**Hand-over after the visit: cargo drone for a clinic courier**

The customer carries blood samples between a county hospital and small clinics across an estuary. The road takes most of an hour, the straight line is short. They want an electric cargo drone that takes off and lands vertically and flies the leg on a fixed wing. With their sister firms they would take 60 a year.

What they asked for:

- **Load:** 2 kg, packed in their own sample case, 300 x 250 x 160 mm. Clinic staff must load it without tools.
- **Leg:** 8 km in still air at 25 m/s or faster, landing with a fifth of the charge left.
- **Take-off mass:** under 25 kg, where their licence ends.
- **Pads:** marked for a 3 m span.
- **Van:** taken apart with hand tools, no piece may be longer than 1.9 m.
- **Supply:** 44.4 V nominal, to suit their chargers. One person must have fresh batteries in within five minutes.
- **Landing:** up to 1 m/s on tarmac or short grass.
- **Weather:** light rain in flight, and hours parked in full sun.
- **Emergency stop:** somebody standing clear of everything that turns must be able to cut all power.

Their two technicians have hand tools and a spares shelf, but no room for composite repairs. A broken part gets swapped, and the aircraft flies again the same day. That matters more to them than looks.

**Cost:** they compare us with a van and a driver. We need to build it for about 9,000 euros complete, without the ground station. At 60 a year there is no money for costly tooling.

How it is made and who supplies it is open.

# The design

### What the leg and the licence ask

I start with a budget of 17.4 kg, with batteries and without cargo. Adding up the pieces gives about 20 kg, and cables, glue and 2 kg of cargo bring take-off to about 23 kg. I size everything for 23 kg, or 226 N.

The load cases are hover, a peak lift of about twice the weight, a 3 g pull-up, and a 1 m/s landing. I estimate the stall at 21 m/s, so cruise is 27.5 m/s, 1.3 times that.

### One set of propellers or two

| Choice | Taken | Rejected, and why |
|---|---|---|
| Thrust | Four fixed lift rotors, one pusher | Tilting the lift rotors: their 230 mm pitch needs 27.5 / 0.23 x 60 = 7,200 rpm just to keep up with cruise; their motors stop at 4,600 |
| Tail | None | Tail on booms: they must straddle a 520 mm pusher, and add joints and spares |
| Shells | Formed ASA | Carbon laminate: lighter, but 12 shells x 60 aircraft is 720 lay-ups a year, against the cost aim |
| Batteries | In the nose | Mid-pod, 490 mm further aft: 3.6 x 490 / 23 moves the balance 77 mm aft, behind the wing's neutral point |

### Heavy nose, stronger front motors

With the packs forward, the loaded balance point lies about 85 mm ahead of the middle between the rotor pairs. The front pair then carries 58%: 66 N a rotor, against 47 N behind. All four motors share one 87 mm can, but the front stack is 23 mm long instead of 18. That raises rated torque from 2.5 to 2.5 x 23 / 18 = 3.2 N m.

| Axis | Needs | Has, rated / peak |
|---|---|---|
| Front lift | 66 N x 0.037 m = 2.4 N m | 3.2 / 4.8 N m |
| Rear lift | 47 N x 0.037 m = 1.7 N m | 2.5 / 3.8 N m |
| Pusher | 79 N x 27.5 m/s / 0.74 / 670 rad/s = 4.4 N m | 4.4 / 5.0 N m |
| Elevon | 0.43 N m, estimated | 0.5 / 1.1 N m |
| Drag rudder | 0.25 N m, estimated | 0.5 / 1.1 N m |

The 0.037 m is a usual torque-to-thrust ratio for such propellers. At peak, a front rotor gives 4.8 / 0.037 = 130 N, so level lift is 2 x 130 / 0.58 = 448 N, twice the weight. All five rotors are driven directly. Two 12 x 24 x 6 mm bearings carry each lift shaft.

### Arms that come off

One tube across the pod would tie each rotor to its opposite number. Instead, each arm is a 35 x 33 mm carbon tube that slides 134 mm into a 38 mm sleeve bonded across the pod. An aluminium collar clamps it, and a lock screw sets the rotor's lean of 8 degrees. Both screws are reached through the roof hatch.

At peak thrust the arm bends most where it leaves the sleeve: 130 N x 0.61 m = 79 N m, and 79,300 / 883 mm3 = 90 MPa. The tube's maker has to confirm that it carries this while clamped.

### Wings on one joiner

Each wing slides onto a 25 x 22 mm carbon joiner. A pin sets its incidence and a thumb screw inside the pod holds it. Half the weight, centred about 0.73 m out, bends the bare joiner at the root gap by 113 N x 0.43 m = 49 N m. That is 79 MPa, or about 240 MPa at 3 g; a load test has to show that the joiner bears it.

The skins are only 0.7 mm thick, so outboard of the root fairing a foam core backs them. Apart from the servo bays, no opening under the skins is wider than 18 mm. A skin panel then buckles at about 3.6 x 2,300 x (0.7 / 18)² = 12.5 MPa. I estimate a little over half of that in full sun. The root fairing has no core: there the skin spans 102 mm between ribs. Whether its curve is enough has to be worked out; if not, the core must reach inboard.

### Steering without a fin

Elevons hold pitch and roll. Under each lies a drag rudder; splitting the two brakes that wing and yaws the aircraft. Each has its own servo, with arm and horn both 25 mm long. The price is that the autopilot must hold yaw all the time.

### Case, door and legs

The sample case goes in through the right flank, by an opening of 282 x 180 mm. The door turns through 181 degrees and folds back; a quarter-turn knob latches it. Two straps and the frames' posts hold the case.

Four oil-damped struts carry the feet. Landing energy is 23 x 1² / 2 = 11.5 J. The springs of two struts alone take 2 x (75 + 330) / 2 x 0.032 = 13 J, enough while the rotors still carry the weight. The keel stands 49 mm up, which leaves 17 mm at full stroke.

### Processes for 60 sets a year

| Pieces | Material | Process | What it asks of the shape |
|---|---|---|---|
| Pod shells, nose, door, wing skins | ASA, 0.7 to 1.4 mm | Thermoformed, trimmed | Open shells, parted at chine, keel and chord |
| Hatch skin | ASA, 0.8 mm | Cut flat | Bends one way only |
| Frames, longerons, decks, ribs | Plywood, mostly 3 mm | Laser cut | Flat, 3.2 mm slots that locate each other |
| Tips, elevons, rudders, bosses, trays, rims | PA12 | Powder printed | Thin walls, open hollows |
| Wing cores | Rigid foam | Routed | Cut from both faces |
| Rotor mounts, collars | Aluminium 6061-T6 | Milled, anodised | Straight pockets |
| Pins, bushes | Aluminium 6061-T6 | Turned | Round |
| Firewall | Aluminium 5052-H32 | Cut, bent | One bend |
| Circuit boards | FR4 | Etched, assembled | Screwed on spacers |

Tubes, spar caps, propellers, motors, servos, struts and avionics are bought. Only the thermoformed pieces need shaped tools of their own.

### Leads and tubes

Two six-cell 16 Ah packs in series give 44.4 V and up to 16 x 15 = 240 A. All five motors at peak would ask for more, so the autopilot eases the pusher. Each arm carries a supply pair, a signal lead and an antenna lead, unplugged at the deck. Servo leads mate by a blind plug as the wing slides home. Air hoses run from the nose probe and the flank ports to the airspeed sensor.

### Building and servicing

1. Slot and bond the plywood skeleton, with arm sleeves and collars; lower in the fitted deck.
2. Join and tape the belly, lower the skeleton in, close the top and add the nose.
3. Fit the tail cap, which carries motor, firewall and controller and comes off with four screws.
4. Slide in arms and wings, then the battery tray. Propellers go on last.

The tray locks at four places 25 mm apart, which shifts the balance by about 12 mm in all. Both kinds of lift motor fit every mount, so the last check is that the stronger pair sits in front.

### Check against the brief

| Target | Verdict |
|---|---|
| 2 kg case, no tools | Met: 282 x 180 mm opening for the case's 250 x 160 mm end, 360 mm floor for its 300 mm |
| 8 km with a fifth left | To be tested: 16 - 3.2 - 4.5 (hover) = 8.3 Ah at 78 A is 383 s, about 10.5 km |
| 25 m/s | To be tested: 27.5 estimated |
| Under 25 kg | To be weighed: about 23 |
| 3 m span | Met: 2.70 m |
| 1.9 m pieces | Met: pod with probe and pusher shaft, 1.65 m, once the key is pulled out |
| 44.4 V | Met in the aircraft; each pack alone is 22.2 V, so each aircraft needs a lead, not in the model yet, that joins the two in series for a 44.4 V charger |
| Batteries in five minutes | To be tested: twelve quarter-turn studs, two plugs, one thumb screw |
| 1 m/s landing | To be tested, above all on one foot: its spring takes only 6.5 J, so the oil's share has to be worked out first |
| Rain and sun | To be tested |
| Stop | Met for reach, from ahead of the nose: the two front discs end about 0.15 m ahead of it, and with a short key the hand would reach in between them. The loop key therefore has a stiff glass-fibre handle with its grip 0.3 m ahead, which is 0.3 - 0.15 = 0.15 m beyond the discs. To be tested: that it can't shake out in flight, which would cut all power, and that it disturbs neither probe nor radar. The key opens a solid-state switch, which can fail closed: a second break in the supply must be added |
| Swap and fly the same day | To be tested for arms, wings, tail drive and servos, which unscrew; missed for the pod, whose shells and frames are bonded. A spare pod, bonded and wired, with the electronics that are glued into it, must stand on their shelf to take over the sound parts; its price and the time for the change have to be worked out |
| 9,000 euros | Not costed; served by formed shells, laser-cut plywood and bought tubes. The parts list must be priced before release |

The weak spots are my own trade-offs:

- ASA and the frames it needs help to put the aircraft some 3.6 kg over my first budget.
- The pusher has no continuous torque to spare if drag is higher than estimated. The bare round arms make about a third of that drag. It must be measured before release; if it is higher, the arms need fairings.
- Counting the pod's own lift, the balance point lies about 35 mm behind the neutral point, so the autopilot must hold pitch too. The wing must move aft by more than that; how far has to be worked out, with its clearance from the rear propellers and from the rear arms' bosses, close behind its root.
- Rain can fall through the roof grille, onto a controller that is sealed for that reason. Two 20 mm air inlets in the nose also let it in, toward bare circuit boards, which need a sealing coat.

The model that follows still has the wing in its old place and lacks the second break in the supply, and no spare pod goes with it. The wing and the break hold up its release; the spare pod can follow, but before regular flights begin.

design.py (build123d, millimetres) builds the pieces and their assembly, and ends with product, the parts list, where each made piece names the folder of its shop programs. Its other words: bodies: what moves as one, the first standing still; joins: how the copies of a body hold; joints: a tree, each at 0 in the pose drawn; stops: copies that meet at the end of a range; loops: pins that close a linkage; cables: drawn only; order: each copy with the way it comes from, and how far; show: about six seconds of the product at work; bends: pressed aside as the other moves; yearly: how many are made in a year; spec: the ratings, loads, sizes and flows of such a product; drives: what moves each axis; tools: tool points with their payload; balances: it walks, flies, swims or balances. Part 1 of 5:

FILE: design.py
"""Tailless lift-plus-cruise cargo drone. x toward the right wing, y forward, z up."""
from bisect import bisect
from functools import cache
from math import asin, atan, atan2, ceil, cos, degrees, hypot, pi, radians, sin, sqrt, tan

from build123d import *


BOND, BUTT, PLY = 0.15, 0.18, 3  # glue lines of laps and of butt seams; plywood
SLOT = PLY + 0.2
UP = (Align.CENTER, Align.CENTER, Align.MIN)
DOWN = (Align.CENTER, Align.CENTER, Align.MAX)
SIDES = {"right": 1, "left": -1}

TAIL_Y, NOSE_SEAM_Y, NOSE_Y, NOSE_LAP = -705, 690, 750, 14  # nose
ROOF_Z, ROOF_R = 636, 2250  # the roof is flat across, and an arc along the hatch
BELLY_Z, DEADRISE = 62, 3  # bottom
TOP_WALL, BELLY_WALL, NOSE_WALL = 1.4, 1.3, 0.8
BELLY_JOINT_Y, TAPE = 228, (30, 0.5)  # shells this thin are formed in two lengths, butted on glass tape, filled and painted
SHOULDER_R, BROW_R, BROW_Y = 14, 70, (400, 600)  # the shoulders round out toward the nose
BILGE_R, CHINE_LAP, CHINE_GLUE = 12, 12, 0.7  # the lap's glue line opens toward the chine
BELLY_IN = TOP_WALL + BOND  # the belly's lap lies this far under the top's skin


def roof_arc(y):
    return ROOF_Z - ROOF_R + sqrt(ROOF_R**2 - y**2)


POD_ROWS = [  # y; roof height; half widths at shoulder and chine; chine height; bilge half width and height
    (TAIL_Y, 527, 41, 90, 431, 85, 401),
    (-620, 549, 101, 152, 444, 124, 296),
    (-530, 573, 155, 209, 460, 164, 180),
    (-440, roof_arc(-440), 195, 251, 477, 199, 100),
    (-330, roof_arc(-330), 226, 283, 498, 230, 66),
    (-200, roof_arc(-200), 244, 300, 511, 242, BELLY_Z),
    (0, ROOF_Z, 249, 301, 509, 235, BELLY_Z),
    (200, roof_arc(200), 234, 290, 489, 218, BELLY_Z),
    (400, roof_arc(400), 197, 270, 452, 198, 69),
    (530, 571, 162, 251, 413, 186, 98),
    (620, 539, 132, 231, 376, 178, 139),
    (NOSE_SEAM_Y, 495, 105, 200, 345, 165, 195),
    (730, 443, 84, 155, 329, 137, 252),
    (NOSE_Y, 399, 68, 112, 323, 104, 292),
]
HATCH_MIDDLE, HATCH_HALF, HATCH_WIDTHS, HATCH_T, HATCH_PLAY = -10, 435, (172, 226), 0.8, 0.4  # half widths at its ends and its middle
SEAM_Y, SEAM = 480, (1.5, 0.5)  # a seam across the roof, ahead of the hatch: the two lengths of the top meet in it
RIM_T, RIM_LAP, RIM_LEDGE, RIM_DEPTH, RIM_JOINT_Y = 1.2, 8, 18.5, 20, 270  # rim
HATCH_FLANGE, HATCH_LAND, HATCH_RIB, HATCH_DEPTH, FINGER_NOTCH = 1.2, 2.8, (19.5, 20.7), 20, (30, 7)  # the hatch's frame and notch
GASKET, GASKET_T, GASKET_SQUEEZE = (12.5, 17.5), 4, 1.4  # inboard of the studs
HATCH_SEAT = HATCH_T + BOND + HATCH_LAND + GASKET_T - GASKET_SQUEEZE  # the ledge lies this far under the roof
HATCH_STUD_YS, HATCH_STUD_X, HATCH_STUD_INSET, HATCH_BOSS_D, HATCH_HOLE, RETAINER = (105, 315), 95, 7, 8, 8.6, (5.6, 0.5)  # flush quarter-turn studs
HATCH_STUD, RECEPTACLE, RECEPTACLE_CAM = (3.5, 2.2, 11.5), (7, 7), (2, 3.2)  # stem, neck and length; diameter and depth; top and underside of its cam
BATTEN_DEPTH, CHEEK = 16, (10, 5, 10)  # battens
VENT_Y, VENT, VENT_OPENING, VENT_SCREWS, VENT_T = -584, (80, 98), (62, 76), (71, 89), 1.2
INLET_AT, INLET_D, DRAIN_X, DRAIN_YS, DRAIN_D = (70, 328), 20, 26, (-315, -185, 0, 205), 4.5  # cooling air enters at the nose; each bay drains
TAIL_RING, NOSE_PLATE_T = 12, 2
FRAME_YS = {"rear": -500, "heel": -300, "aft bay": -170, "fore bay": 190, "front": 500}
RING, FLOOR_Z, BEAM_Z, DECK_Z, HORN_X, HORN_Z = 18, 96, 328, 368, 222, 583
LONGERON_X, LONGERON_DEPTH, LONGERON_KNEE, DECK_Y, DECK_WIDTH = 115, 56, 440, (-304, 390), 250
BATTERY_SHELF, BEARER_Y = (190, 715), 670  # the shelf's width in the nose, and its front end
FLOOR_WIDTH, FLOOR_PITCH, FLOOR_WINDOW, STRINGER_DEPTH, POST_WIDTH, CARGO_STRAP_Y, STRAP_NOTCH = 360, 68, (60, 104), 18, 14, 92, 2
STRINGER_XS = [FLOOR_PITCH * k for k in (-1.5, -0.5, 0.5, 1.5)]
KEELSON_X, KEELSON_Z, KEELSON_SPLIT, STRAP_SLOT_Z = 171, 65, 80, 85  # the keelsons anchor the cargo straps and brace the struts
POD_RIB_X, POD_RIB_Z = 240, (516, 573)
FOOT_D, FOOT_H, FOOT_SEAT = 30, 21, 9  # feet first up to 19 degrees nose-up; it hovers at 8
STRUT_D, STRUT_ROD, STRUT_STROKE, STRUT_TOP, STRUT_GLAND, STRUT_HOLE = 16, 10, 32, 143, 20, 17.5  # a 1 m/s landing takes two thirds of the stroke
STRUT_INSET, STRUT_SOCKET_Z, STRUT_WING, HAUNCH_Z, SILL_ZS = 12, (92, 147), 24, 150, {"heel": 112, "front": 122}  # each stands in the corner of a frame and a keelson
DOOR_Y, DOOR_Z, DOOR_LAP, DOOR_GAP, DOOR_WALL, DOOR_SWING = (-150, 156), (111, 315), 12, 0.3, 1.4, 181.1  # cargo door
DOOR_HINGE, DOOR_PIN_Z, DOOR_SCREW_XS, DOOR_SCREW_YS, LATCH_Y, LATCH_SEAT = 140, 4.4, (13, -24), (-55, 55), -112, 1.3
DOOR_RIB_YS, DOOR_RIB_ZS, DOOR_RIB_END, DOOR_RIBS = (-91, 18, 127), (133, 213, 293), -126, ((6, 1), (1.5, 14))  # width and depth of foot and web
CAM_R, CAM_FLAT, CAM_ARM, CAM_DEPTH, DETENT_WIRE, DETENT_SPAN, DETENT_Z, DETENT_PRESS = 9, 8.3, 14, 5, (0.8, 48), 38, -3.2, 0.2

# ---- Wing, in its own frame: the chord plane is z = 0
WING_Z, INCIDENCE, WING_WALL, WING_EDGE = 538, 1.5, 0.7, 0.5
PANEL_X, FAIRING_END, TIP_X = 420, 500, 1240
PANEL_LEAD, PANEL_TRAIL = (206, -64), (-157, -240)  # at PANEL_X and TIP_X
CROWN, KEEL = 0.072, 0.048  # height above and below the chord, as shares of it
FAIRING_ROWS = [  # x, leading edge, trailing edge, height above and below the chord
    (205, 392, -430, 76, 27),
    (240, 352, -400, 61, 24),
    (265, 320, -335, 51, 22),
    (290, 288, -244, 42, 21),
    (315, 260, -188, 35, 20),
    (345, 237, -161, 30, 19),
    (380, 220, -154, 27, 18),
]
TIP_ROWS = [  # x, z, roll, leading edge, trailing edge
    (1262, 1, 7, -73, -242),
    (1285, 7, 21, -88, -244),
    (1306, 18, 35, -108, -245),
    (1324, 33, 46, -130, -244),
    (1338, 50, 54, -152, -242),
    (1349, 67, 58, -173, -237),
]
ROOT_LEAN, ROOT_GAP = 24, 0.3  # the skins end square to the pod's leaning flank
JOINER_AT, JOINER_D, JOINER_BORE, JOINER_HALF, SLEEVE_HOLE, SLEEVE_SPLIT, SLEEVE_END = (60, 4), 25, 22, 650, 27, 294, 655
RIB_XS = (315, PANEL_X, SLEEVE_END - PLY / 2)  # ribs 2 and 3 lead the caps' load into the sleeve
SPARS, SPAR_END, SPAR_CAP, CAP_GROOVE = {"front": 0.16, "middle": 0.5}, 1223, (840, 10, 1.5), 12  # shares of the chord; the cores are their webs
CORE_XS = {"inner": (RIB_XS[1] + PLY / 2 + BOND, SLEEVE_END - PLY - BOND), "outer": (SLEEVE_END + BOND, 1226)}  # rigid foam, which keeps the skins from buckling in sunshine
CORE_TIES = {"inner": (498, 575), "outer": (705, 753, 792, 874, 952, 1034, 1098, 1162)}
CORE_WEB, CORE_WINDOW, CORE_WINDOW_R = 4, (11, 18), 5  # no skin spans more than the widest window
CORE_TAIL, CORE_CLEAR = 0.05, 24.5  # it ends this share of the chord short of the trailing edge, and so far ahead of the elevon's hinge
NOSE_STRIP, STRIP_WALL, NOSE_STRIP_XS = 12, 1.1, {"inner": (280, 699.8), "outer": (700, 1227)}  # both skins lap it by this much
PIN_AT, PIN_D, PIN_X, PIN_FIT, PIN_THREAD = (-60, 2), 10, (270, PANEL_X + PLY / 2), 30, 14
BUSH_HOLE, BUSH_FLANGE, BUSH_END, THUMB_SCREW = 14, (19, 2), 296, 45
SLEEVE_D, BUSH_D = SLEEVE_HOLE - 2 * BOND, BUSH_HOLE - 2 * BOND
BUSH_X = POD_RIB_X - PLY / 2 - BUSH_FLANGE[1]
LEAD_AT, LEAD_HOLE, HOLDER_HOLE, PLUG_D, PLUG_NOSE, SOCKET_LENGTH = (34, 4), 10, 16, 12, (8, 12), 24  # the servos' plug mates as the wing slides home
LEAD_RUN, LEAD_FLOOR = (37, 9), 6  # their leads lie in a groove of the cores
ELEVON_X, ELEVON_CHORDS, ELEVON_GAP, ELEVON_WALL = 760, (72, 46), 1.2, 0.9  # a tailless wing needs elevons
HINGE_Z, HINGE_CLEAR, NOTCH_R = 0.9, (4.4, 3.4), 2.5
HINGE_LEAF, HINGE_REACH, HINGE_FLOAT, HINGE_SCREW_AT, HINGE_ACCESS = (6, 2), (21, 18), 1.3, (17.5, -4.5), 5.5  # the leaves reach into spar and elevon
RUDDER_X, RUDDER_CHORDS, RUDDER_AT, RUDDER_LEAN = (88, 476), (60, 40), (-1.2, 3), 6  # with no fin, a drag rudder lies under each elevon and splits from it
RUDDER_BOX, RUDDER_T, RUDDER_POST = (19, 26), 1, 7  # its hollow spar, and where that runs out into the plate; the hole for a hinge's post
HINGE_XS = {"elevon": (30, 260, 440), "rudder": (105, 290, 462)}
THROWS = {"elevon": (-45, 20), "rudder": (-20, 65)}  # trailing edge down; they steer together by 20 each way, and split to yaw
LINKAGES = {"elevon": (70, 105, 0, 12), "rudder": (235, 86, 7, -22)}  # the servo's place along the hinge, length and slope of the pushrod, lean of arm and horn
SERVO_ARM, SERVO_OPENING, ARM_SLOT = 25, (-14, 9, 68, 54), (5, 31)  # along and ahead of the hinge
SERVO_LUG_Z, SERVO_COVER_ZS, SERVO_COVER_BOSS = -3.5, {"elevon": -15, "rudder": -13}, 4
SERVO_SCREWS, SERVO_POSTS = [(x, y) for x in (-24, -10) for y in (-12.5, 30)], [(-41, 9), (13, 22)]
SERVO_LEAD = ((-48, 20), (20, 10))  # where the leads enter and leave a servo's bay

# ---- Lift units, in their own frame: x outward along the arm, z toward the propeller
ARM_X, ARM_Y, LIFT_TILT, TUBE_D, TUBE_BORE = 760, 528, 8, 35, 33
ARM_Z, BOSS_X = {"front": 314, "rear": 520}, {"front": 283, "rear": 217}
BOSS_D, BOSS_BLEND, BOSS_WALL = 42.5, 23, 2
ARM_HOLE, BOSS_BORE, ARM_ROOT, ARM_SLEEVE, ARM_SLIT = 36, 35.6, 16, (38, 35.1, 150), (2, 26)  # each arm slides into a sleeve across the pod, and is clamped there
COLLAR_X, ARM_COLLAR, COLLAR_SLIT, COLLAR_EARS, PINCH_AT, LOCK_BOSS, LOCK_D = 143, (44, 10), 2.5, (31, 16.5), 26.5, (12, 26), 4  # collars
TUBE_END, TUBE_LEAD_HOLE, BOLT_SLEEVE = -55, 30, (5, 34.6)  # the cross bolt's sleeve is bonded through both walls
MOUNT_H, MOUNT_X, MOUNT_R, SLEEVE_HALF, MOUNT_BLEND = 21, (-115, 44), 43, 24, 20
BASE_ROUND, COVER_ROUND, MOUNT_NOSE, MOUNT_SHOULDER = 12, 16, 27, (-58, -40, 31)
MOUNT_SCREWS = [(x, side * y) for x, y in ((-101, 21), (-73, 21), (-43, 23.5), (37.5, 22)) for side in (1, -1)]
SCREW_SEAT, SEAT_WIDTH, CROSS_BOLT_X, CLAMP_RELIEF = 7, 6.5, -87, 0.4
BASE_TAP, COUNTERBORE = (10, 12.5), (13, 2)  # depth of thread and drill; the cross bolt's seat
SLEEVE_SLOT_XS, SLOT_WIDTH, SLOT_Y, SLOT_FLOOR = (-108.5, -93.5, -87, -80.5, -65.5), 3, 19.5, 7
FIN_COUNT, FIN_PITCH, FIN_SLANT, FIN_Y, FIN_FLOOR = 10, 5.6, 20, 19.5, 7.5
GROOVE_YS, GROOVE_X, GROOVE, CROSS_GROOVE_XS = (2.5, 7.5, 12.5), (-44, 36), (3, 1), (-27, -22, -17, 17, 22, 27, 32)
WAIST_X, WAIST_DEPTH = (-109, -61), 1  # it leaves a band at the sleeve's mouth and a step at its root
MOUNT_DRAINS, MOUNT_DRAIN_D = [(-50, 12), (-50, -12)], 3.4  # in both halves; the pair that faces the sky is plugged
BAY, BAY_X, BAY_DEPTH, BAY_R, BALL_R = (92, 32), -8, 18.5, 5, 4
POTTING, CONTROLLER_Z = 8, 4 - BAY_DEPTH  # the controller's height, and the floor of its sockets
BASE_POCKETS, COVER_POCKETS = ((40, 13), (37, 16.5), (35, BAY_DEPTH)), ((40, 5.5), (0, BAY_DEPTH))  # radius of the round part, depth
LAMP_NECK, MOTOR_PCD, PHASE_X = (20, 4), 40, -28.5
PHASE_SOCKETS = [(28.5, y) for y in (5, 0, -5)]  # across the bay from the motor's leads, which loop round to them
LIFT_D, LIFT_Z, HUB_D, HUB_H, HUB_Z, HUB_RECESS, HUB_WEB, PROP_PCD = 87, (27, 61, 67), 76, 26, 81, 46, 8, 30
LIFT_STACKS = {"front lift": (34, 57), "lift": (35, 53)}  # the front motors carry more of the weight, and have a longer stack in the same can
HUB_GROOVE, PRY_NOTCH, STUD_LENGTH = (6, 8.6), (10, 10, 1), 7
PHASES = {"lift": (3.4, 10), "cruise": (4.2, 12)}  # diameter of a motor's lead, and the hole for the bush that seals all three
LIFT_BLADE = [(32, 26, 15, 13), (50, 27, 17, 9), (68, 36, 21, 7), (82, 58, 24, 6), (150, 52, 17, 5), (240, 41, 11, 3.5), (352, 26, 7, 2), (362, 19, 7, 1.4)]  # radius, chord, pitch, thickness
ROTORS = {  # side, arm, way of turning from above (1: anticlockwise), angle of the blades
    "front right": (1, "front", 1, -1),
    "front left": (-1, "front", -1, 2),
    "rear right": (1, "rear", -1, 93),
    "rear left": (-1, "rear", 1, 89),
}

# ---- Cruise drive, in its own frame: z aft from the tail's face
CRUISE_Z, CRUISE_D, CRUISE_FOOT, CRUISE_BELL, CRUISE_PCD, CRUISE_HUB = 462, 70, -9, (-2, 44, 48), 35, (52, 70, 96)
COLLAR_D, COLLAR_H, TAIL_CAP_T, FIREWALL_T, FIREWALL_SCREWS, SHELF = 78, 1.5, 3, 3, 66, (44, 110, 43)  # firewall
TAIL_SCREWS, TAIL_OPENING = [(side * x, y) for x, y in ((20, 54), (66, -36)) for side in (1, -1)], (-4, 92, 100)  # flush screws
CRUISE_BLADE = [(16, 30, 50, 19), (38, 40, 54, 13), (62, 47, 46, 8.5), (90, 49, 35, 6.5), (130, 46, 26, 5), (180, 37, 20, 4), (228, 26, 17, 2.6), (260, 14, 16, 1.5)]
CRUISE_PROP_PCD, CRUISE_SCREW_SEAT, CRUISE_NECK, CRUISE_PORT_R, CRUISE_CONTROLLER = 20, 89, 20, 26, (40, 72, 16)
CRUISE_STACK, CRUISE_TOOTH, CRUISE_SPOKES, CRUISE_WINDOW = (5, 39), 2.8, 6, (15.75, 3.5, 38)  # radius, width and angle of the windows between the stator's spokes
MOTORS = {  # can diameter, foot, stack, top of the can and of the bell, seat, bearing, teeth, poles, foot screws
    **{kind: (LIFT_D, MOUNT_H, stack, LIFT_Z[1], LIFT_Z[2], HUB_Z - HUB_WEB / 2, (12, 24, 6), 36, 42, MOTOR_PCD) for kind, stack in LIFT_STACKS.items()},
    "cruise": (CRUISE_D, CRUISE_FOOT, CRUISE_STACK, CRUISE_BELL[1], CRUISE_BELL[2], CRUISE_HUB[1], (10, 22, 6), 24, 28, CRUISE_PCD),
}

# ---- Equipment on the deck
PACK, BATTERY_Y, STRAP, STRAP_YS = (76, 195, 64), 615, (20, 1.2), (-55, 55)  # the packs ride in the nose, which balances the aircraft on its wing
TRAY, TRAY_T, TRAY_LIP, TRAY_WALL, TRAY_TAIL, TRAY_SCREW, STRAP_TUNNEL = (170, 200), 3.2, 18, 2, 130, 12, 1.6
TRAY_PAD, PACK_PAD = (100, 12, 3), (160, 40, 2)  # foam on both lips takes up the packs' scatter in length, and foam between them their swelling
TRIM_PITCH, TRIM_STEPS = 25, 4  # the tray locks at four places, to trim the balance for the cargo
RAIL, RAIL_Y, RAIL_LAP, RAIL_PLAY = (8, 190), 620, 5, 0.3
BATTERY_SWITCH, BATTERY_SWITCH_Y, STUD_Y, STUD_H, SWITCH_LUG = (110, 50, 24), 165, 14, 6, (62.5, 14, 3)
STUD_COVER_H, STUD_COVER_WALL = 40, 1.2
PACK_PLUG, PACK_PLUG_X, PACK_PLUG_Z, PACK_PINS, PACK_SOCKET = (32, 35, 16), 36, 34, 16, 30  # width, length and height; the pitch of its pins; the socket's length
PLUG_LATCH = (5, 1.2, 0.7)  # width, thickness and barb
PANEL_Y, PANEL_T, PANEL_SCREWS = 268, 2.4, [(x, y) for x in (-58, 58) for y in (-24, -8)]
BOARD_T, BOARD_R, BOARD_HOLE, BOARD_MARGIN, SPACER = 1.6, 4, 3.2, 5, 6
BOARDS, POWER_BOARD_Y, SIGNAL_BOARD_Y = {"power": (120, 120), "signal": (120, 148)}, 55, -222
TERMINAL_XS, TERMINAL_Y, CRUISE_TERMINALS, POWER_AUX, XT60_PITCH, XT30_PITCH = (16, 30, 44), 48, {1: (8, -48), -1: (-14, -48)}, (38, -50), 7.2, 5
POWER_PLUGS = {"front right": (44, 10), "front left": (-44, 10), "rear right": (44, -28), "rear left": (-44, -28)}
SIGNAL_PLUGS = {"supply": (37.5, 65), "autopilot": (-8, 67), "5 V A": (-25, 67), "5 V B": (-38, 67), "cruise": (0, -67)} | {
    f"{name} {hand}": (side * 53, y) for name, y in (("front", 30), ("elevon", 10), ("rudder", -10), ("rear", -30)) for hand, side in SIDES.items()
}
AUTOPILOT, AUTOPILOT_Y, PAD_T, SADDLE_X, SADDLE_YS = (94, 44, 17), -50, 6, 108, (-285, -60, 160, 340)
MODULES = {  # place on the deck and size
    "Satellite receiver": ((0, -115), (56, 34, 16)),
    "Telemetry radio": ((62, -115), (38, 56, 14)),
    "Control receiver": ((-62, -115), (26, 42, 11)),
    "Airspeed sensor": ((-70, -50), (30, 22, 12)),
}
COMPASS, COMPASS_AT = (24, 24, 8), (45, 380)  # in the belly, away from the heavy leads
DECK_WINDOWS = [  # x, mirrored if it isn't 0; y; width and length
    (0, SIGNAL_BOARD_Y, 90, 132), (0, POWER_BOARD_Y, 90, 140), (85, SIGNAL_BOARD_Y + 6, 42, 110), (85, POWER_BOARD_Y - 4, 42, 156), (0, 215, 200, 32), (0, 331, 174, 94),
    (0, BATTERY_SWITCH_Y, 100, 30), (90, 258, 32, 36), (0, 252, 88, 22), (95, -114, 22, 74),
]
SHELF_WINDOWS = [(65, 432, 94, 64), (40, 550, 52, 84), (40, 631, 52, 58), (40, 692, 52, 24)]  # mirrored; the cables to the nose and the front arms dive through the first
LOOKOUTS = {"Rangefinder": (45, -245), "Landing camera": (45, 265)}
LOOKOUT_HOLE, PITOT_Z, RADAR_Z, RADAR = 18, 313, 360, (70, 50, 14)
MAIN_PLUG_AT, MAIN_PLUG_D, KEY_GRIP, SWITCH_AT, SWITCH_D = (56, RADAR_Z), 16, 300, (-56, RADAR_Z), 12  # on the nose; the key's grip lies ahead of the front propellers' discs
STATIC_PORT_AT, STATIC_PORT_D = (-555, 343), 5  # on both flanks, where the skin feels the free air's pressure


# ---- Curves and sections
def fair(rows):
    """The natural cubic spline through rows, as a function of their first column."""
    at, n = [r[0] for r in rows], len(rows)
    h = [b - a for a, b in zip(at, at[1:])]
    columns = []
    for v in list(zip(*rows))[1:]:
        pivot, load, bend = [1] * n, [0] * n, [0] * n
        for i in range(1, n - 1):
            carry = h[i - 1] / pivot[i - 1] if i > 1 else 0
            pivot[i] = 2 * (h[i - 1] + h[i]) - carry * h[i - 1]
            load[i] = 6 * ((v[i + 1] - v[i]) / h[i] - (v[i] - v[i - 1]) / h[i - 1]) - carry * load[i - 1]
        for i in range(n - 2, 0, -1):
            bend[i] = (load[i] - h[i] * bend[i + 1]) / pivot[i]
        columns.append((v, bend))

    def value(s):
        i = min(max(bisect(at, s) - 1, 0), n - 2)
        a, b = (at[i + 1] - s) / h[i], (s - at[i]) / h[i]
        return [a * v[i] + b * v[i + 1] + ((a**3 - a) * m[i] + (b**3 - b) * m[i + 1]) * h[i] ** 2 / 6 for v, m in columns]

    return value


def steps(a, b, count):
    return [a + (b - a) * k / count for k in range(count + 1)]


def root_of(f, a, b):
    """Where f changes its sign between a and b."""
    rising = f(a) < 0
    for _ in range(26):
        a, b = ((a + b) / 2, b) if (f((a + b) / 2) < 0) == rising else (a, (a + b) / 2)
    return a


def flip(p):
    return Vector(-p.X, p.Y, p.Z)


def corners(width, depth):
    return [(x * width / 2, y * depth / 2) for x in (1, -1) for y in (1, -1)]


def bolt_circle(d):
    return corners(d / sqrt(2), d / sqrt(2))


def rounded(points, radii):
    """A face through points, with a radius at the corners that radii numbers."""
    points, arcs, ends, edges = [Vector(p) for p in points], {}, [], []
    for i, p in enumerate(points):
        ends.append((p, p))
        if i in radii:
            back, on = (points[i - 1] - p).normalized(), (points[(i + 1) % len(points)] - p).normalized()
            half = radians(back.get_angle(on)) / 2
            ends[i] = (p + back * radii[i] / tan(half), p + on * radii[i] / tan(half))
            arcs[i] = [Edge.make_three_point_arc(ends[i][0], p + (back + on).normalized() * radii[i] * (1 / sin(half) - 1), ends[i][1])]
    for i in range(len(points)):
        edges += [*arcs.get(i, []), Edge.make_line(ends[i][1], ends[(i + 1) % len(points)][0])]
    return Face(Wire(edges))


def face_up(face):
    return face if face.normal_at().Z > 0 else -face


def symmetric(half, radius):
    """A face whose right half runs through these points, with round corners."""
    points = half + [(-x, y) for x, y in half[::-1]]
    return face_up(rounded(points, dict.fromkeys(range(len(points)), radius)))


def mirrored(part):
    with BuildPart() as other:
        add(mirror(part, Plane.YZ, mode=Mode.PRIVATE))
    return other.part


# ---- The pod's skin
pod_row = fair(POD_ROWS)
SHELL_YS = [*steps(TAIL_Y, 600, 45), 625, 648, 670, NOSE_SEAM_Y]
TOP_JOINT_Y = SEAM_Y + (SEAM[0] + BUTT) / 2
NOSE_YS = [NOSE_SEAM_Y - NOSE_LAP, NOSE_SEAM_Y, 703, 715, 725, 733, 740, 745, NOSE_Y]


def pod_corners(y, top=0.0, belly=0.0):
    """Roof middle, shoulder, chine, bilge and keel at y, that far under the skin above and below the chine."""

    def plain(s):
        roof, shoulder, chine, chine_z, bilge, bilge_z = pod_row(s)
        keel = bilge_z - bilge * tan(radians(DEADRISE)) * hypot(1, pod_row(s + 1)[5] - bilge_z)
        return [Vector(x, y, z) for x, z in ((0, roof), (shoulder, roof), (chine, chine_z), (bilge, bilge_z), (0, keel))]

    here, ahead, sides = plain(y), plain(y + 1), []
    for i, depth in enumerate((top, top, belly, belly)):
        inward = Vector(0, 1, 0).cross(here[i + 1] - here[i]).normalized()
        sides.append([here[k] + inward * depth * hypot(1, inward.dot(ahead[k] - here[k])) for k in (i, i + 1)])
    middle = [Vector(0, y, 0), Vector(0, y, 1)]
    return [a + (b - a) * ((c - a).cross(d - c).Y / (b - a).cross(d - c).Y) for (a, b), (c, d) in zip([middle, *sides], [*sides, middle])]


def shoulder_r(y):
    share = min(max((y - BROW_Y[0]) / (BROW_Y[1] - BROW_Y[0]), 0), 1)
    return SHOULDER_R + (BROW_R - SHOULDER_R) * share**2 * (3 - 2 * share)


def pod_section(y, top=0.0, belly=0.0):
    _, shoulder, chine, bilge, keel = pod_corners(y, top, belly)
    upper, lower = shoulder_r(y) - top, BILGE_R - belly
    return rounded([keel, bilge, chine, shoulder, flip(shoulder), flip(chine), flip(bilge)], {1: lower, 3: upper, 4: upper, 6: lower})


def flank_x(y, z, depth=0.0):
    """Half width of the pod at y and z, that far under its skin."""
    _, shoulder, chine, bilge, _ = pod_corners(y, depth, depth)
    far = shoulder if z > chine.Z else bilge
    return chine.X + (far.X - chine.X) * (z - chine.Z) / (far.Z - chine.Z)


def bottom_z(x, y, depth=0.0):
    *_, bilge, keel = pod_corners(y, depth, depth)
    return keel.Z + (bilge.Z - keel.Z) * abs(x) / bilge.X


@cache
def pod_body(depth):
    with BuildPart(mode=Mode.PRIVATE) as body:
        loft([pod_section(y, depth, depth) for y in SHELL_YS])
    return body.part


def on_flank(y, z):
    """The right flank's tangent plane: x forward, y up the flank, z outward."""
    here, ahead, above = (Vector(flank_x(s, t), s, t) for s, t in ((y, z), (y + 1, z), (y, z + 1)))
    outward = (ahead - here).cross(above - here)
    return Plane(here, x_dir=(above - here).cross(outward), z_dir=outward).location


def on_roof(x, y, depth=0.0):
    """The roof's tangent plane along the hatch, that far under it."""
    return Pos(0, 0, ROOF_Z - ROOF_R) * Rot(-degrees(asin(y / ROOF_R)), 0, 0) * Pos(x, 0, ROOF_R - depth)


def on_bottom(x, y):
    """The inside of the right belly's bottom."""
    here, right, ahead = (Vector(s, t, bottom_z(s, t, BELLY_WALL + BOND)) for s, t in ((x, y), (x + 1, y), (x, y + 1)))
    return Plane(here, x_dir=right - here, z_dir=(right - here).cross(ahead - here)).location


def top_section(y):
    _, shoulder, chine, *_ = pod_corners(y)
    _, under, hem, *_ = pod_corners(y, TOP_WALL)
    half = [shoulder, shoulder + (chine - shoulder) * ((hem.X - shoulder.X) / (chine.X - shoulder.X)), hem, under]
    r = shoulder_r(y)
    return rounded(half + [flip(p) for p in half[::-1]], {0: r, 7: r, 3: r - TOP_WALL, 4: r - TOP_WALL})


def belly_line(y, depth, lap=CHINE_LAP):
    """Top of the lap, chine, bilge and keel of the belly, that far under its skin."""
    _, shoulder, chine, bilge, keel = pod_corners(y, BELLY_IN + depth, depth)
    top = chine + (shoulder - chine) * ((pod_row(y)[3] + CHINE_LAP - chine.Z) / (shoulder.Z - chine.Z))
    foot = pod_corners(y, BELLY_IN + CHINE_GLUE + depth, depth)[2]
    return [top + (top - foot) * ((lap - CHINE_LAP) / (top.Z - foot.Z)), foot, bilge, keel]


def belly_section(y):
    return rounded(belly_line(y, 0) + belly_line(y, BELLY_WALL)[::-1], {2: BILGE_R, 5: BILGE_R - BELLY_WALL})


def on_top(y, depth=0.0):
    """The tangent plane of the pod's top on its centre line, that far under it."""
    return Pos(0, y, pod_row(y)[0]) * Rot(degrees(atan(pod_row(y + 0.5)[0] - pod_row(y - 0.5)[0])), 0, 0) * Pos(0, 0, -depth)


def hatch_x(y, inset=0.0):
    """Half width of the hatch's opening, y from its middle: each side is one arc."""
    bulge = HATCH_WIDTHS[1] - HATCH_WIDTHS[0]
    radius = (HATCH_HALF**2 + bulge**2) / (2 * bulge)
    return HATCH_WIDTHS[1] - radius + sqrt((radius - inset) ** 2 - y**2)


def hatch_outline(inset=0.0):
    """The hatch's opening from above: straight across at both ends, beside the shoulders between."""
    end = HATCH_HALF - inset
    with BuildSketch(mode=Mode.PRIVATE) as plan:
        with BuildLine():
            for side in (1, -1):
                ThreePointArc(*[(side * hatch_x(y, inset), y) for y in (-end, 0, end)])
                Line((-hatch_x(end, inset), side * end), (hatch_x(end, inset), side * end))
        make_face()
        fillet(plan.vertices(), 12)
    return plan.sketch


def hatch_band(outer, inner):
    return hatch_outline(outer) - hatch_outline(inner)


def under_roof(outline, upper, lower):
    """What lies within an outline, between two depths under the roof's arc."""
    with BuildPart(mode=Mode.PRIVATE) as slab:
        extrude(Pos(0, 0, ROOF_Z - 100) * outline, 150, dir=(0, 0, 1))
        with Locations(Pos(0, 0, ROOF_Z - ROOF_R) * Rot(0, 90, 0)):
            Cylinder(ROOF_R - upper, 700, mode=Mode.INTERSECT)
            Cylinder(ROOF_R - lower, 700, mode=Mode.SUBTRACT)
    return slab.part


# ---- The wing's skin
def along_panel(x, ends):
    return ends[0] + (ends[1] - ends[0]) * (x - PANEL_X) / (TIP_X - PANEL_X)


def chord_row(lead, trail):
    return lead, trail, CROWN * (lead - trail), KEEL * (lead - trail)


def panel_row(x):
    return chord_row(along_panel(x, PANEL_LEAD), along_panel(x, PANEL_TRAIL))


fairing_row = fair([*FAIRING_ROWS, *((x, *panel_row(x)) for x in steps(PANEL_X, FAIRING_END, 2))])
FAIRING_XS = steps(FAIRING_ROWS[0][0], FAIRING_END, 16)


def wing_row(x):
    return fairing_row(x) if x < FAIRING_END else panel_row(x)


def foil(row, u, side):
    """y and z on the upper (1) or lower (-1) side; u runs from 0 at the leading edge to 1. The fuller underside gives reflex."""
    lead, trail, above, below = row
    height, taper = (above, 1.15) if side > 0 else (below, 1.0)
    peak = 0.5 / (0.5 + taper)
    fullness = u * max(1 - u * u, 0) ** taper / (sqrt(peak) * (1 - peak) ** taper)
    return lead - (lead - trail) * u * u, side * (height * fullness + WING_EDGE * u * u)


def wing_point(x, u, side, depth=0.0):
    """A point of the wing at x, that far under its skin."""
    here, before, out = (Vector(x, *foil(wing_row(s), v, side)) for s, v in ((x, u), (x, u - 0.0001), (x + 1, u)))
    inward = Vector(side, 0, 0).cross(here - before).normalized() if u else Vector(0, -1, 0)
    return here + inward * depth * hypot(1, inward.dot(out - here))


def wing_height(x, y, side, depth=0.0):
    return wing_point(x, root_of(lambda u: wing_point(x, u, side, depth).Y - y, 0, 1), side, depth).Z


def foil_edge(points):
    """A spline through points that leaves the leading edge upright."""
    last = (points[-1] - points[-2]) * 1.5 - (points[-2] - points[-3]) * 0.5
    return Edge.make_spline(points, [Vector(0, 0, points[1].Z - points[0].Z), last], parameters=list(range(len(points))), scale=False)


@cache
def wing_edge(x, side, depth=0.0):
    """One side of the airfoil at x. Under the skin it ends where it meets the chord plane."""
    end = root_of(lambda u: wing_point(x, u, side, depth).Z, 0.6, 1) if depth else 1
    points = [wing_point(x, u, side, depth) for u in steps(0, end, 14)]
    return foil_edge([*points[:-1], Vector(x, points[-1].Y, 0 if depth else points[-1].Z)])


def closed(upper, lower):
    return Face(Wire([upper, Edge.make_line(upper @ 1, lower @ 1), lower]))


def wing_section(x, depth=0.0):
    return closed(wing_edge(x, 1, depth), wing_edge(x, -1, depth))


def skin_section(x, side):
    outer, inner = wing_edge(x, side), wing_edge(x, side, WING_WALL)
    heel = Vector(x, (outer @ 1).Y, 0)
    return Face(Wire([outer, Edge.make_line(outer @ 1, heel), Edge.make_line(heel, inner @ 1), inner, Edge.make_line(inner @ 0, outer @ 0)]))


def tip_section(x, z, roll, lead, trail, wall=0.0):
    _, _, above, below = chord_row(lead, trail)
    row = (lead - 3.5 * wall, trail + 0.13 * (lead - trail) * bool(wall), above - wall, below - wall)
    return Pos(x, 0, z) * Rot(0, -roll, 0) * closed(*(foil_edge([Vector(0, *foil(row, u, side)) for u in steps(0, 1, 14)]) for side in (1, -1)))


@cache
def panel_body(depth):
    with BuildPart(mode=Mode.PRIVATE) as body:
        loft([wing_section(x, depth) for x in (FAIRING_END, TIP_X)], ruled=True)
    return body.part


@cache
def root_line(side):
    """Where a skin ends on the pod's flank, as seen down that flank."""
    points = []
    for y in steps(-450, 410, 22):
        x = flank_x(y, WING_Z + 25 * (side > 0))
        lead, trail, *_ = wing_row(x)
        heights = (0, wing_height(x, y, side)) if trail < y < lead else (0,)
        contacts = [Vector(flank_x(p.Y, p.Z, -ROOT_GAP), y, z) for z in heights for p in [(WING * Pos(0, y, z)).position]]
        points.append((max(ROOT.to_local_coords(p).X for p in contacts), y))
    return Edge.make_spline([Vector(p) for p in points])


def hinge_y(x):
    return along_panel(x, PANEL_TRAIL) + ELEVON_CHORDS[0] + (ELEVON_CHORDS[1] - ELEVON_CHORDS[0]) * (x - ELEVON_X) / (TIP_X - ELEVON_X)


def elevon_r(x):
    return (wing_height(x, hinge_y(x), 1) - wing_height(x, hinge_y(x), -1)) / 2


def elevon_spar_y(x):
    """The rear and the front face of the spar that carries the elevon."""
    return hinge_y(x) + elevon_r(x) + 1, hinge_y(x) + elevon_r(x) + 5


def elevon_notch():
    ahead = [(x, hinge_y(x) + clear) for x, clear in zip((ELEVON_X, TIP_X + 10), HINGE_CLEAR)]
    return face_up(rounded([*ahead, (TIP_X + 10, -280), (ELEVON_X, -280)], {0: NOTCH_R}))


def spar_y(spar, x):
    lead, trail, *_ = panel_row(x)
    return lead - SPARS[spar] * (lead - trail)


def spar_sweep(spar):
    return atan2(spar_y(spar, PANEL_X) - spar_y(spar, TIP_X), TIP_X - PANEL_X)


def cap_place(spar, face, side=1):
    """In the wing's frame: along a spar, flat under the upper (1) or lower (-1) skin."""
    u = sqrt(SPARS[spar])
    inner, outer, behind = (wing_point(x, v, face, WING_WALL + BOND) for x, v in ((FAIRING_END, u), (TIP_X, u), (TIP_X, u + 0.001)))
    along, normal = (outer - inner).normalized(), (behind - outer).cross(outer - inner) * face
    start = inner + along * ((SPAR_END - FAIRING_END) / along.X - SPAR_CAP[0])
    start, along, normal = (v if side > 0 else flip(v) for v in (start, along, normal))
    return Plane(start, x_dir=along, z_dir=normal).location


def servo_opening(play=0.0):
    x, y, width, depth = SERVO_OPENING
    with BuildSketch(mode=Mode.PRIVATE) as opening:
        with Locations((x, y)):
            RectangleRounded(width - 2 * play, depth - 2 * play, 5 - play)
    return opening.sketch


# ---- Places
WING = Pos(0, 0, WING_Z) * Rot(INCIDENCE, 0, 0)
ROOT = Plane.XY.rotated((0, -ROOT_LEAN, 0))
HINGE_SWEEP = degrees(atan2(hinge_y(ELEVON_X) - hinge_y(TIP_X), TIP_X - ELEVON_X))
CRUISE = Pos(0, TAIL_Y, CRUISE_Z) * Rot(90, 0, 0)
VENT_PLACE, COMPASS_PLACE = on_top(VENT_Y), on_bottom(*COMPASS_AT)
HATCH = on_roof(0, HATCH_MIDDLE) * on_roof(0, 0).inverse()
DOOR_HINGE_PLACE = on_flank(DOOR_Y[1] + 4, sum(DOOR_Z) / 2)
LATCH_PLACE = on_flank(LATCH_Y, sum(DOOR_Z) / 2)
DETENT_PLACE = LATCH_PLACE * Pos(0, DETENT_PRESS - CAM_FLAT - DETENT_WIRE[0] / 2, DETENT_Z) * Rot(0, 90, 0)
HATCH_STUD_SPOTS = [
    (side * x, end * y) for x, y in [*((hatch_x(y, HATCH_STUD_INSET), y) for y in HATCH_STUD_YS), (HATCH_STUD_X, HATCH_HALF - HATCH_STUD_INSET)] for side in (1, -1) for end in (1, -1)
]
STRUT_X = KEELSON_X - STRUT_INSET
FEET = {f"{frame} {hand} foot": (side * STRUT_X, FRAME_YS[frame] + way * STRUT_INSET) for frame, way in (("front", -1), ("heel", 1)) for hand, side in SIDES.items()}
DECK_TOP, BAY_Y = DECK_Z + PLY, (FRAME_YS["aft bay"] + FRAME_YS["fore bay"]) / 2
BOARD_Z = DECK_TOP + SPACER
BOARD_HOLES = {name: corners(width - 2 * BOARD_MARGIN, length - 2 * BOARD_MARGIN) for name, (width, length) in BOARDS.items()}
BOARD_SCREWS = [(x, at + y) for name, at in (("power", POWER_BOARD_Y), ("signal", SIGNAL_BOARD_Y)) for x, y in BOARD_HOLES[name]]
SWITCH_SCREW_SPOTS = [(side * SWITCH_LUG[0], BATTERY_SWITCH_Y) for side in (1, -1)]
PANEL_SCREW_SPOTS = [(x, PANEL_Y + y) for x, y in PANEL_SCREWS]
DECK_SCREW_SPOTS = BOARD_SCREWS + SWITCH_SCREW_SPOTS + PANEL_SCREW_SPOTS
TRIM_SPOTS = [(0, BATTERY_Y - TRAY_TAIL - k * TRIM_PITCH) for k in range(TRIM_STEPS)]
PACKS_HALF = PACK[0] + PACK_PAD[2] / 2
STRAP_X = PACKS_HALF + STRAP[1] / 2
ARM_LENGTH = ARM_X + TUBE_END - ARM_ROOT


def hinge_place(side=1):
    """In the wing's frame: x along the elevon's hinge from its inner end."""
    return Pos(side * ELEVON_X, hinge_y(ELEVON_X), HINGE_Z) * Rot(0, 0, -side * HINGE_SWEEP)


def flap_place(flap, side=1):
    """In the wing's frame: x along the hinge of an elevon or a drag rudder. The rudder's follows the elevon's underside."""
    if flap == "elevon":
        return hinge_place(side)
    rise = degrees(atan2(elevon_r(ELEVON_X) - elevon_r(TIP_X), (TIP_X - ELEVON_X) / cos(radians(HINGE_SWEEP))))
    return hinge_place(side) * Pos(0, RUDDER_AT[0], -elevon_r(ELEVON_X) - RUDDER_AT[1]) * Rot(0, -side * rise, 0)


def servo_place(flap, side=1, x=0.0, y=0.0, z=0.0):
    """In the wing's frame: on a servo's shaft, at the inner face of its arm."""
    along, length, slope, _ = LINKAGES[flap]
    return flap_place(flap, side) * Pos(side * (along + x), length * cos(radians(slope)) + y, length * sin(radians(slope)) + z)


def horn_pin(flap):
    """y and z of the horn's pin from the hinge, and of the arm's from the servo's shaft."""
    lean = radians(LINKAGES[flap][3])
    return SERVO_ARM * sin(lean), -SERVO_ARM * cos(lean)


def outward(side):
    """Turns z along x, toward that side."""
    return Rot(0, side * 90, 0)


def arm_y(arm):
    return ARM_Y if arm == "front" else -ARM_Y


def unit_place(rotor):
    side, arm, *_ = ROTORS[rotor]
    return Pos(side * ARM_X, arm_y(arm), ARM_Z[arm]) * Rot(-LIFT_TILT, 0, 0) * Rot(0, 0, 90 - 90 * side) * Rot(180 * (arm == "rear"), 0, 0)


def propeller_place(rotor):
    """Every propeller lies the same way up, on a standing or a hanging motor."""
    return Pos((unit_place(rotor) * Pos(0, 0, HUB_Z)).position) * Rot(-LIFT_TILT, 0, 0) * Rot(0, 0, ROTORS[rotor][3])


def bell_place(rotor):
    return propeller_place(rotor) * Rot(180 * (ROTORS[rotor][1] == "rear"), 0, 0) * Pos(0, 0, -HUB_Z)


def sleeve_place(arm):
    """In the middle of the sleeve for two arms, leaning as the rotors do; -y points toward the hatch."""
    return Pos(0, arm_y(arm), ARM_Z[arm]) * Rot(180 * (arm == "rear") - LIFT_TILT, 0, 0)


def collar_place(rotor):
    side, arm, *_ = ROTORS[rotor]
    return sleeve_place(arm) * Pos(side * COLLAR_X + ARM_COLLAR[1] / 2, 0, 0) * outward(-1)


def collar_screw_place(rotor, x, y):
    """On a collar's side, z toward the hatch."""
    return collar_place(rotor) * Pos(x, -y, ARM_COLLAR[1] / 2) * Rot(90, 0, 0)


def on_nose(x, z):
    """On the nose's flat face, z forward."""
    return Pos(x, NOSE_Y, z) * Rot(-90, 0, 0)


def hinge_screw_place(flap, side, x):
    """In the wing's frame, z down: under the spar's boss for an elevon's hinge, or under the fixed leaf of a rudder's."""
    y, z = HINGE_SCREW_AT
    return flap_place(flap, side) * Pos(side * x, y, z if flap == "elevon" else -HINGE_LEAF[1] / 2) * Rot(180, 0, 0)

def skin_holes():
    """Those of the right lower skin, as place and diameter."""
    return [(hinge_screw_place(flap, 1, x), d) for flap, d in (("elevon", HINGE_ACCESS), ("rudder", RUDDER_POST)) for x in HINGE_XS[flap]]


def wing_spot(y, z):
    """A place in the wing's frame as y and z of the pod."""
    return tuple((WING * Pos(0, y, z)).position)[1:]


FLANK_HOLES = [(*wing_spot(*at), d) for at, d in ((JOINER_AT, SLEEVE_HOLE), (PIN_AT, BUSH_HOLE), (LEAD_AT, HOLDER_HOLE))]
TOP_HOLES = [*FLANK_HOLES, (-ARM_Y, ARM_Z["rear"], ARM_HOLE)]


# ---- Pod
def vent_opening():
    with BuildSketch(mode=Mode.PRIVATE) as opening:
        with Locations((0, VENT_Y)):
            RectangleRounded(*VENT_OPENING, 6)
    return opening.sketch


def parting(y, fore):
    """A plane that keeps the fore or the aft length of a shell."""
    way = 1 if fore else -1
    return Plane((0, y + way * BUTT / 2, 0), z_dir=(0, way, 0))


def make_pod_top():
    with BuildPart() as top:
        loft([top_section(y) for y in SHELL_YS])
        split(bisect_by=parting(TOP_JOINT_Y, False))
        for opening in (Pos(0, HATCH_MIDDLE) * hatch_outline(), vent_opening()):
            extrude(Pos(0, 0, WING_Z) * opening, 120, dir=(0, 0, 1), mode=Mode.SUBTRACT)
        with Locations((0, SEAM_Y - SEAM[0] / 2, pod_row(SEAM_Y)[0] - SEAM[1])):
            Box(400, 5, 5, align=(Align.CENTER, Align.MIN, Align.MIN), mode=Mode.SUBTRACT)
        with BuildSketch(Plane.YZ):
            for y, z, d in TOP_HOLES:
                with Locations((y, z)):
                    Circle(d / 2)
        extrude(amount=350, both=True, mode=Mode.SUBTRACT)
        with Locations(VENT_PLACE), Locations(corners(*VENT_SCREWS)):
            Cylinder(1.7, 12, mode=Mode.SUBTRACT)
    return top.part


def make_fore_top():
    with BuildPart() as top:
        loft([top_section(y) for y in SHELL_YS])
        split(bisect_by=parting(TOP_JOINT_Y, True))
    return top.part


def make_roof_tape():
    """It backs the top's seam, and ends over the belly's laps."""

    def section(y):
        sides = []
        for depth in (BELLY_IN, BELLY_IN + TAPE[1]):
            _, shoulder, chine, *_ = pod_corners(y, depth)
            end = chine + (shoulder - chine).normalized() * (CHINE_LAP + 6)
            sides.append([end, shoulder, flip(shoulder), flip(end)])
        r = shoulder_r(y) - BELLY_IN
        return rounded(sides[0] + sides[1][::-1], {1: r, 2: r, 5: r - TAPE[1], 6: r - TAPE[1]})

    with BuildPart() as tape:
        loft([section(SEAM_Y + y) for y in steps(-TAPE[0] / 2, TAPE[0] / 2, 2)])
    return tape.part


def door_opening():
    with BuildSketch(mode=Mode.PRIVATE) as opening:
        with Locations((sum(DOOR_Y) / 2, sum(DOOR_Z) / 2)):
            RectangleRounded(DOOR_Y[1] - DOOR_Y[0] - 2 * DOOR_LAP, DOOR_Z[1] - DOOR_Z[0] - 2 * DOOR_LAP, 20)
    return opening.sketch


def belly_holes(side, fore):
    """Each drilled hole of a quarter of the belly, as its place on the right half and its diameter."""
    holes = [(Pos(x, y, bottom_z(x, y)) * Rot(180, 0, 0), STRUT_HOLE) for x, y in FEET.values() if x > 0] + [(on_flank(*STATIC_PORT_AT), STATIC_PORT_D)]
    if side > 0:
        holes += [(DOOR_HINGE_PLACE * Pos(DOOR_SCREW_XS[0], y), 3.4) for y in DOOR_SCREW_YS]
        holes += [(on_bottom(*at) * Rot(180, 0, 0), LOOKOUT_HOLE) for at in LOOKOUTS.values()]
        holes += [(on_bottom(DRAIN_X, y) * Rot(180, 0, 0), DRAIN_D) for y in DRAIN_YS]
    return [(place, d) for place, d in holes if (place.position.Y > BELLY_JOINT_Y) == fore]


def belly_quarter(side, fore):
    with BuildPart() as belly:
        loft([belly_section(y) for y in SHELL_YS])
        split(bisect_by=parting(BELLY_JOINT_Y, fore))
        split(bisect_by=Plane.YZ.offset(BUTT / 2))
        if fore:
            with Locations(Pos(0, ARM_Y, ARM_Z["front"]) * outward(1)):
                Cylinder(ARM_HOLE / 2, 350, align=UP, mode=Mode.SUBTRACT)
        elif side > 0:
            extrude(Plane.YZ * door_opening(), 350, mode=Mode.SUBTRACT)
        for place, d in belly_holes(side, fore):
            with Locations(place):
                Cylinder(d / 2, 12, mode=Mode.SUBTRACT)
    return belly.part


def make_belly_right():
    return belly_quarter(1, False)


def make_belly_left():
    return mirrored(belly_quarter(-1, False))


def make_fore_belly_right():
    return belly_quarter(1, True)


def make_fore_belly_left():
    return mirrored(belly_quarter(-1, True))


def make_belly_tape_right():
    """It backs the joint of the belly's two lengths, from the keel's tape to the chine."""

    def section(y):
        depths, sides = (BELLY_WALL + BOND, BELLY_WALL + BOND + TAPE[1]), []
        for depth in depths:
            _, chine, bilge, _ = belly_line(y, depth)
            sides.append([chine + (bilge - chine).normalized() * 3, bilge, Vector(TAPE[0] / 2 + 1, y, bottom_z(TAPE[0] / 2 + 1, y, depth))])
        return rounded(sides[0] + sides[1][::-1], {1: BILGE_R - depths[0], 4: BILGE_R - depths[1]})

    with BuildPart() as tape:
        loft([section(BELLY_JOINT_Y + y) for y in steps(-TAPE[0] / 2, TAPE[0] / 2, 2)])
    return tape.part


def make_belly_tape_left():
    return mirrored(make_belly_tape_right())


def make_keel_tape():
    """It laps both halves of the belly, and is laid into the open shell before the frames come in."""
    half, depths = TAPE[0] / 2, (BELLY_WALL + BOND, BELLY_WALL + BOND + TAPE[1])
    with BuildPart() as tape:
        loft([rounded([(way * x, y, bottom_z(x, y, depth)) for way, depth in zip((1, -1), depths) for x in (-half, 0, half)], {}) for y in SHELL_YS])
        split(bisect_by=Plane.XZ.offset(-TAIL_Y - TAIL_RING - 1), keep=Keep.BOTTOM)
    return tape.part


def nose_body(depth):
    with BuildPart(mode=Mode.PRIVATE) as body:
        loft([pod_section(y, depth, depth) for y in [NOSE_YS[0] - 8, *NOSE_YS[1:]]])
    return body.part


NOSE_HOLES = [(0, PITOT_Z, 8), (*MAIN_PLUG_AT, MAIN_PLUG_D), (*SWITCH_AT, SWITCH_D), *((side * INLET_AT[0], INLET_AT[1], INLET_D) for side in (1, -1))]


def make_nose_cone():
    with BuildPart() as nose:
        add(nose_body(-BOND - NOSE_WALL))
        add(split(nose_body(-BOND), Plane.XZ.offset(NOSE_WALL - NOSE_Y), mode=Mode.PRIVATE), mode=Mode.SUBTRACT)
        split(bisect_by=Plane.XZ.offset(-NOSE_YS[0]), keep=Keep.BOTTOM)
        for x, z, d in NOSE_HOLES:
            with Locations(Pos(x, NOSE_Y, z) * Rot(90, 0, 0)):
                Cylinder(d / 2, 6, mode=Mode.SUBTRACT)
    return nose.part


def make_nose_plate():
    """It backs the nose's flat face round the key, the switch and the probe."""
    with BuildPart() as plate:
        with BuildSketch():
            add(face_up(Plane.XZ.offset(-NOSE_Y).to_local_coords(pod_section(NOSE_Y))))
            with Locations((0, RADAR_Z)):
                RectangleRounded(RADAR[0] + 2, RADAR[1] + 2, 4, mode=Mode.SUBTRACT)
            for x, z, d in NOSE_HOLES:
                with Locations((x, z)):
                    Circle(d / 2 + BOND, mode=Mode.SUBTRACT)
        extrude(amount=NOSE_PLATE_T)
    return plate.part


def make_tail_ring():
    """Bonded into the tail. The whole cruise drive comes out through it."""
    inset, (middle, width, height) = (BELLY_IN, BELLY_WALL + BOND), TAIL_OPENING
    with BuildPart() as frame:
        loft([CRUISE.inverse() * pod_section(TAIL_Y + y, *inset) for y in steps(0, TAIL_RING, 2)])
        loft([CRUISE.inverse() * pod_section(TAIL_Y + y, *(d + 2 for d in inset)) for y in steps(3, TAIL_RING + 1, 2)], mode=Mode.SUBTRACT)
        for side in (1, -1):  # clear of the belly's laps
            with Locations((side * (pod_row(TAIL_Y + 6)[2] + 6), pod_row(TAIL_Y)[3] + 5 - CRUISE_Z, -2)):
                Box(44, 22, 15, align=DOWN, mode=Mode.SUBTRACT)
            lap = [CRUISE.inverse() * Pos(p if side > 0 else flip(p)) for p in belly_line(TAIL_Y, BELLY_WALL + 2 * BOND, CHINE_LAP + 1.5)[:2]]
            with BuildSketch():
                add(face_up(rounded([(p.position.X + side * x, p.position.Y) for p, x in ((lap[0], 0), (lap[1], 0), (lap[1], 9), (lap[0], 9))], {})))
            extrude(amount=3, both=True, mode=Mode.SUBTRACT)
        for lip, mode in ((4, Mode.ADD), (0, Mode.SUBTRACT)):  # a lip stiffens the opening
            with BuildSketch():
                with Locations((0, middle)):
                    RectangleRounded(width + 2 * lip, height + 2 * lip, 20 + lip)
            extrude(amount=-TAIL_RING, mode=mode)
        with Locations(TAIL_SCREWS):
            Cylinder(4.5, 8, align=DOWN)
            Cylinder(2, 8, align=DOWN, mode=Mode.SUBTRACT)
    return frame.part


def countersink(place, d=3.4):
    """For the head of an ISO 10642 M3, down from that place."""
    return place * turned((0, 0), (3.4, 0), (d / 2, d / 2 - 3.4), (d / 2, -10), (0, -10))


def make_tail_cap():
    """It carries the firewall on four bosses, and comes off with motor and controller after four screws."""
    with BuildPart() as cap:
        extrude(Pos(0, 0, BUTT) * CRUISE.inverse() * pod_section(TAIL_Y), TAIL_CAP_T - BUTT, dir=(0, 0, 1))
        fillet(cap.faces().sort_by(Axis.Z)[-1].edges(), 1.5)
        extrude(CRUISE.inverse() * pod_section(TAIL_Y, 5, 5), BUTT, dir=(0, 0, 1))  # it seats on the ring, clear of the skins
        Cylinder(COLLAR_D / 2, TAIL_CAP_T + COLLAR_H, align=UP)
        Cylinder(COLLAR_D / 2 + 4, -CRUISE_FOOT - 0.5, align=DOWN)
        Cylinder(CRUISE_D / 2 + 2, 30, mode=Mode.SUBTRACT)
        with Locations(corners(FIREWALL_SCREWS, FIREWALL_SCREWS)):
            Cylinder(4.5, -CRUISE_FOOT, align=DOWN)
            with Locations((0, 0, CRUISE_FOOT)):
                Cylinder(2, 7, align=UP, mode=Mode.SUBTRACT)
        add([countersink(Pos(*spot, TAIL_CAP_T)) for spot in TAIL_SCREWS], mode=Mode.SUBTRACT)
    return cap.part


def make_firewall():
    """Its shelf carries the cruise controller, whose fan blows toward the grille."""
    width, length, drop = SHELF
    half = FIREWALL_SCREWS / 2 + 6
    with BuildPart() as wall:
        with BuildSketch():
            RectangleRounded(2 * half, 2 * half, 6)
            with Locations((0, -half)):
                Rectangle(width, drop - half, align=(Align.CENTER, Align.MAX))
            Circle(7, mode=Mode.SUBTRACT)
            with Locations(corners(FIREWALL_SCREWS, FIREWALL_SCREWS)):
                Circle(1.7, mode=Mode.SUBTRACT)
            with Locations(bolt_circle(CRUISE_PCD)):
                Circle(2.25, mode=Mode.SUBTRACT)
            with PolarLocations(CRUISE_PORT_R, 3, angular_range=270):
                Circle(7, mode=Mode.SUBTRACT)
            with Locations((0, -CRUISE_PORT_R)):
                Circle(PHASES["cruise"][1] / 2, mode=Mode.SUBTRACT)
        extrude(amount=-FIREWALL_T)
        with BuildSketch(Plane.YZ):
            r, t = FIREWALL_T, FIREWALL_T
            add(face_up(rounded([(-drop + 1, 0), (-drop - r - t, 0), (-drop - r - t, -length), (-drop - r, -length), (-drop - r, -t), (-drop + 1, -t)], {1: r + t, 4: r})))
        extrude(amount=width / 2, both=True)
    return wall.part


def make_grille():
    """A raised frame, screwed down at its corners, and an H-shaped bar with hooked ends over louvres, which let out the air that has passed battery, boards and cruise controller."""
    width, length = VENT_OPENING[0] - 1, VENT_OPENING[1] - 4
    with BuildPart() as grille:
        with BuildSketch():
            RectangleRounded(*VENT, 2)
        extrude(amount=VENT_T)
        with BuildSketch():
            RectangleRounded(width, length, 6)
        extrude(amount=-2)
        with BuildSketch(Plane.XY.offset(VENT_T)):
            RectangleRounded(*VENT, 2)
            RectangleRounded(VENT[0] - 8, VENT[1] - 8, 1, mode=Mode.SUBTRACT)
            with Locations(corners(*VENT_SCREWS)):
                Rectangle(10, 10, mode=Mode.SUBTRACT)
            Rectangle(12, 62)
            with GridLocations(0, 64, 1, 2):
                RectangleRounded(54, 11, 1)
            with GridLocations(44, 52, 2, 2):
                RectangleRounded(10, 14, 1)
            with GridLocations(0, 13, 1, 2):
                Rectangle(VENT[0] - 4, 2)
        extrude(amount=1.4)
        with BuildSketch():
            with GridLocations(36, 13, 2, 3):
                RectangleRounded(22, 9.5, 1)
            with Locations(corners(*VENT_SCREWS)):
                Circle(1.7)
        extrude(amount=5, both=True, mode=Mode.SUBTRACT)
    return grille.part


ROOF_SHEETS = {"Hatch": (0, HATCH_T), "Hatch gasket": (HATCH_SEAT - GASKET_T, GASKET_T)}  # depth under the roof, thickness


def finger_notch():
    with BuildSketch(mode=Mode.PRIVATE) as notch:
        with Locations((0, HATCH_HALF)):
            RectangleRounded(FINGER_NOTCH[0], 2 * FINGER_NOTCH[1], 4)
    return notch.sketch


def roof_outline(name):
    return hatch_outline(HATCH_PLAY) - finger_notch() if name == "Hatch" else hatch_band(*GASKET)


def make_hatch():
    with BuildPart() as hatch:
        add(under_roof(roof_outline("Hatch"), 0, HATCH_T))
        with Locations([on_roof(*spot) for spot in HATCH_STUD_SPOTS]):
            Cylinder(HATCH_HOLE / 2, 20, mode=Mode.SUBTRACT)
    return hatch.part


def make_hatch_gasket():
    with BuildPart() as gasket:
        upper_half = under_roof(roof_outline("Hatch gasket"), HATCH_SEAT - GASKET_T, HATCH_SEAT - GASKET_T / 2)
        thicken(upper_half.faces().sort_by(SortBy.AREA)[-2:].sort_by(Axis.Z)[0], GASKET_T / 2, both=True)
    return gasket.part


@cache
def hatch_frame():
    """An angle section under the hatch's edge, with a land for the gasket. Its bosses take the studs, and seat on the ledge when the gasket is squeezed by a third."""
    top = HATCH_T + BOND
    with BuildPart(mode=Mode.PRIVATE) as frame:
        add(under_roof(hatch_band(2 * HATCH_PLAY, HATCH_RIB[1]), top, HATCH_DEPTH))
        for inner, depth in ((GASKET[0] - 2, HATCH_FLANGE), (HATCH_RIB[0], HATCH_LAND)):
            add(under_roof(hatch_band(0, inner), top + depth, HATCH_DEPTH + 1), mode=Mode.SUBTRACT)
        add(under_roof(finger_notch(), 0, HATCH_SEAT), mode=Mode.SUBTRACT)
        with Locations([on_roof(*spot, HATCH_SEAT) for spot in HATCH_STUD_SPOTS]):
            Cylinder(HATCH_BOSS_D / 2, HATCH_SEAT, align=UP)
            Cylinder(RETAINER[0] / 2 + 0.2, 2 * RETAINER[1], align=UP, mode=Mode.SUBTRACT)
        add([countersink(on_roof(*spot), HATCH_STUD[0] + 0.3) for spot in HATCH_STUD_SPOTS], mode=Mode.SUBTRACT)
        cheeks = [(end * y + s * (SLOT + CHEEK[1]) / 2, side, end * y) for y in HATCH_STUD_YS for side in (1, -1) for end in (1, -1) for s in (1, -1)]
        with Locations([on_roof(side * (hatch_x(at, HATCH_RIB[1] - 0.7) - CHEEK[0] / 2), y, top) * Pos(0, at - y) for at, side, y in cheeks]):  # they grip the battens' ends
            Box(*CHEEK, align=DOWN)
    return frame.part
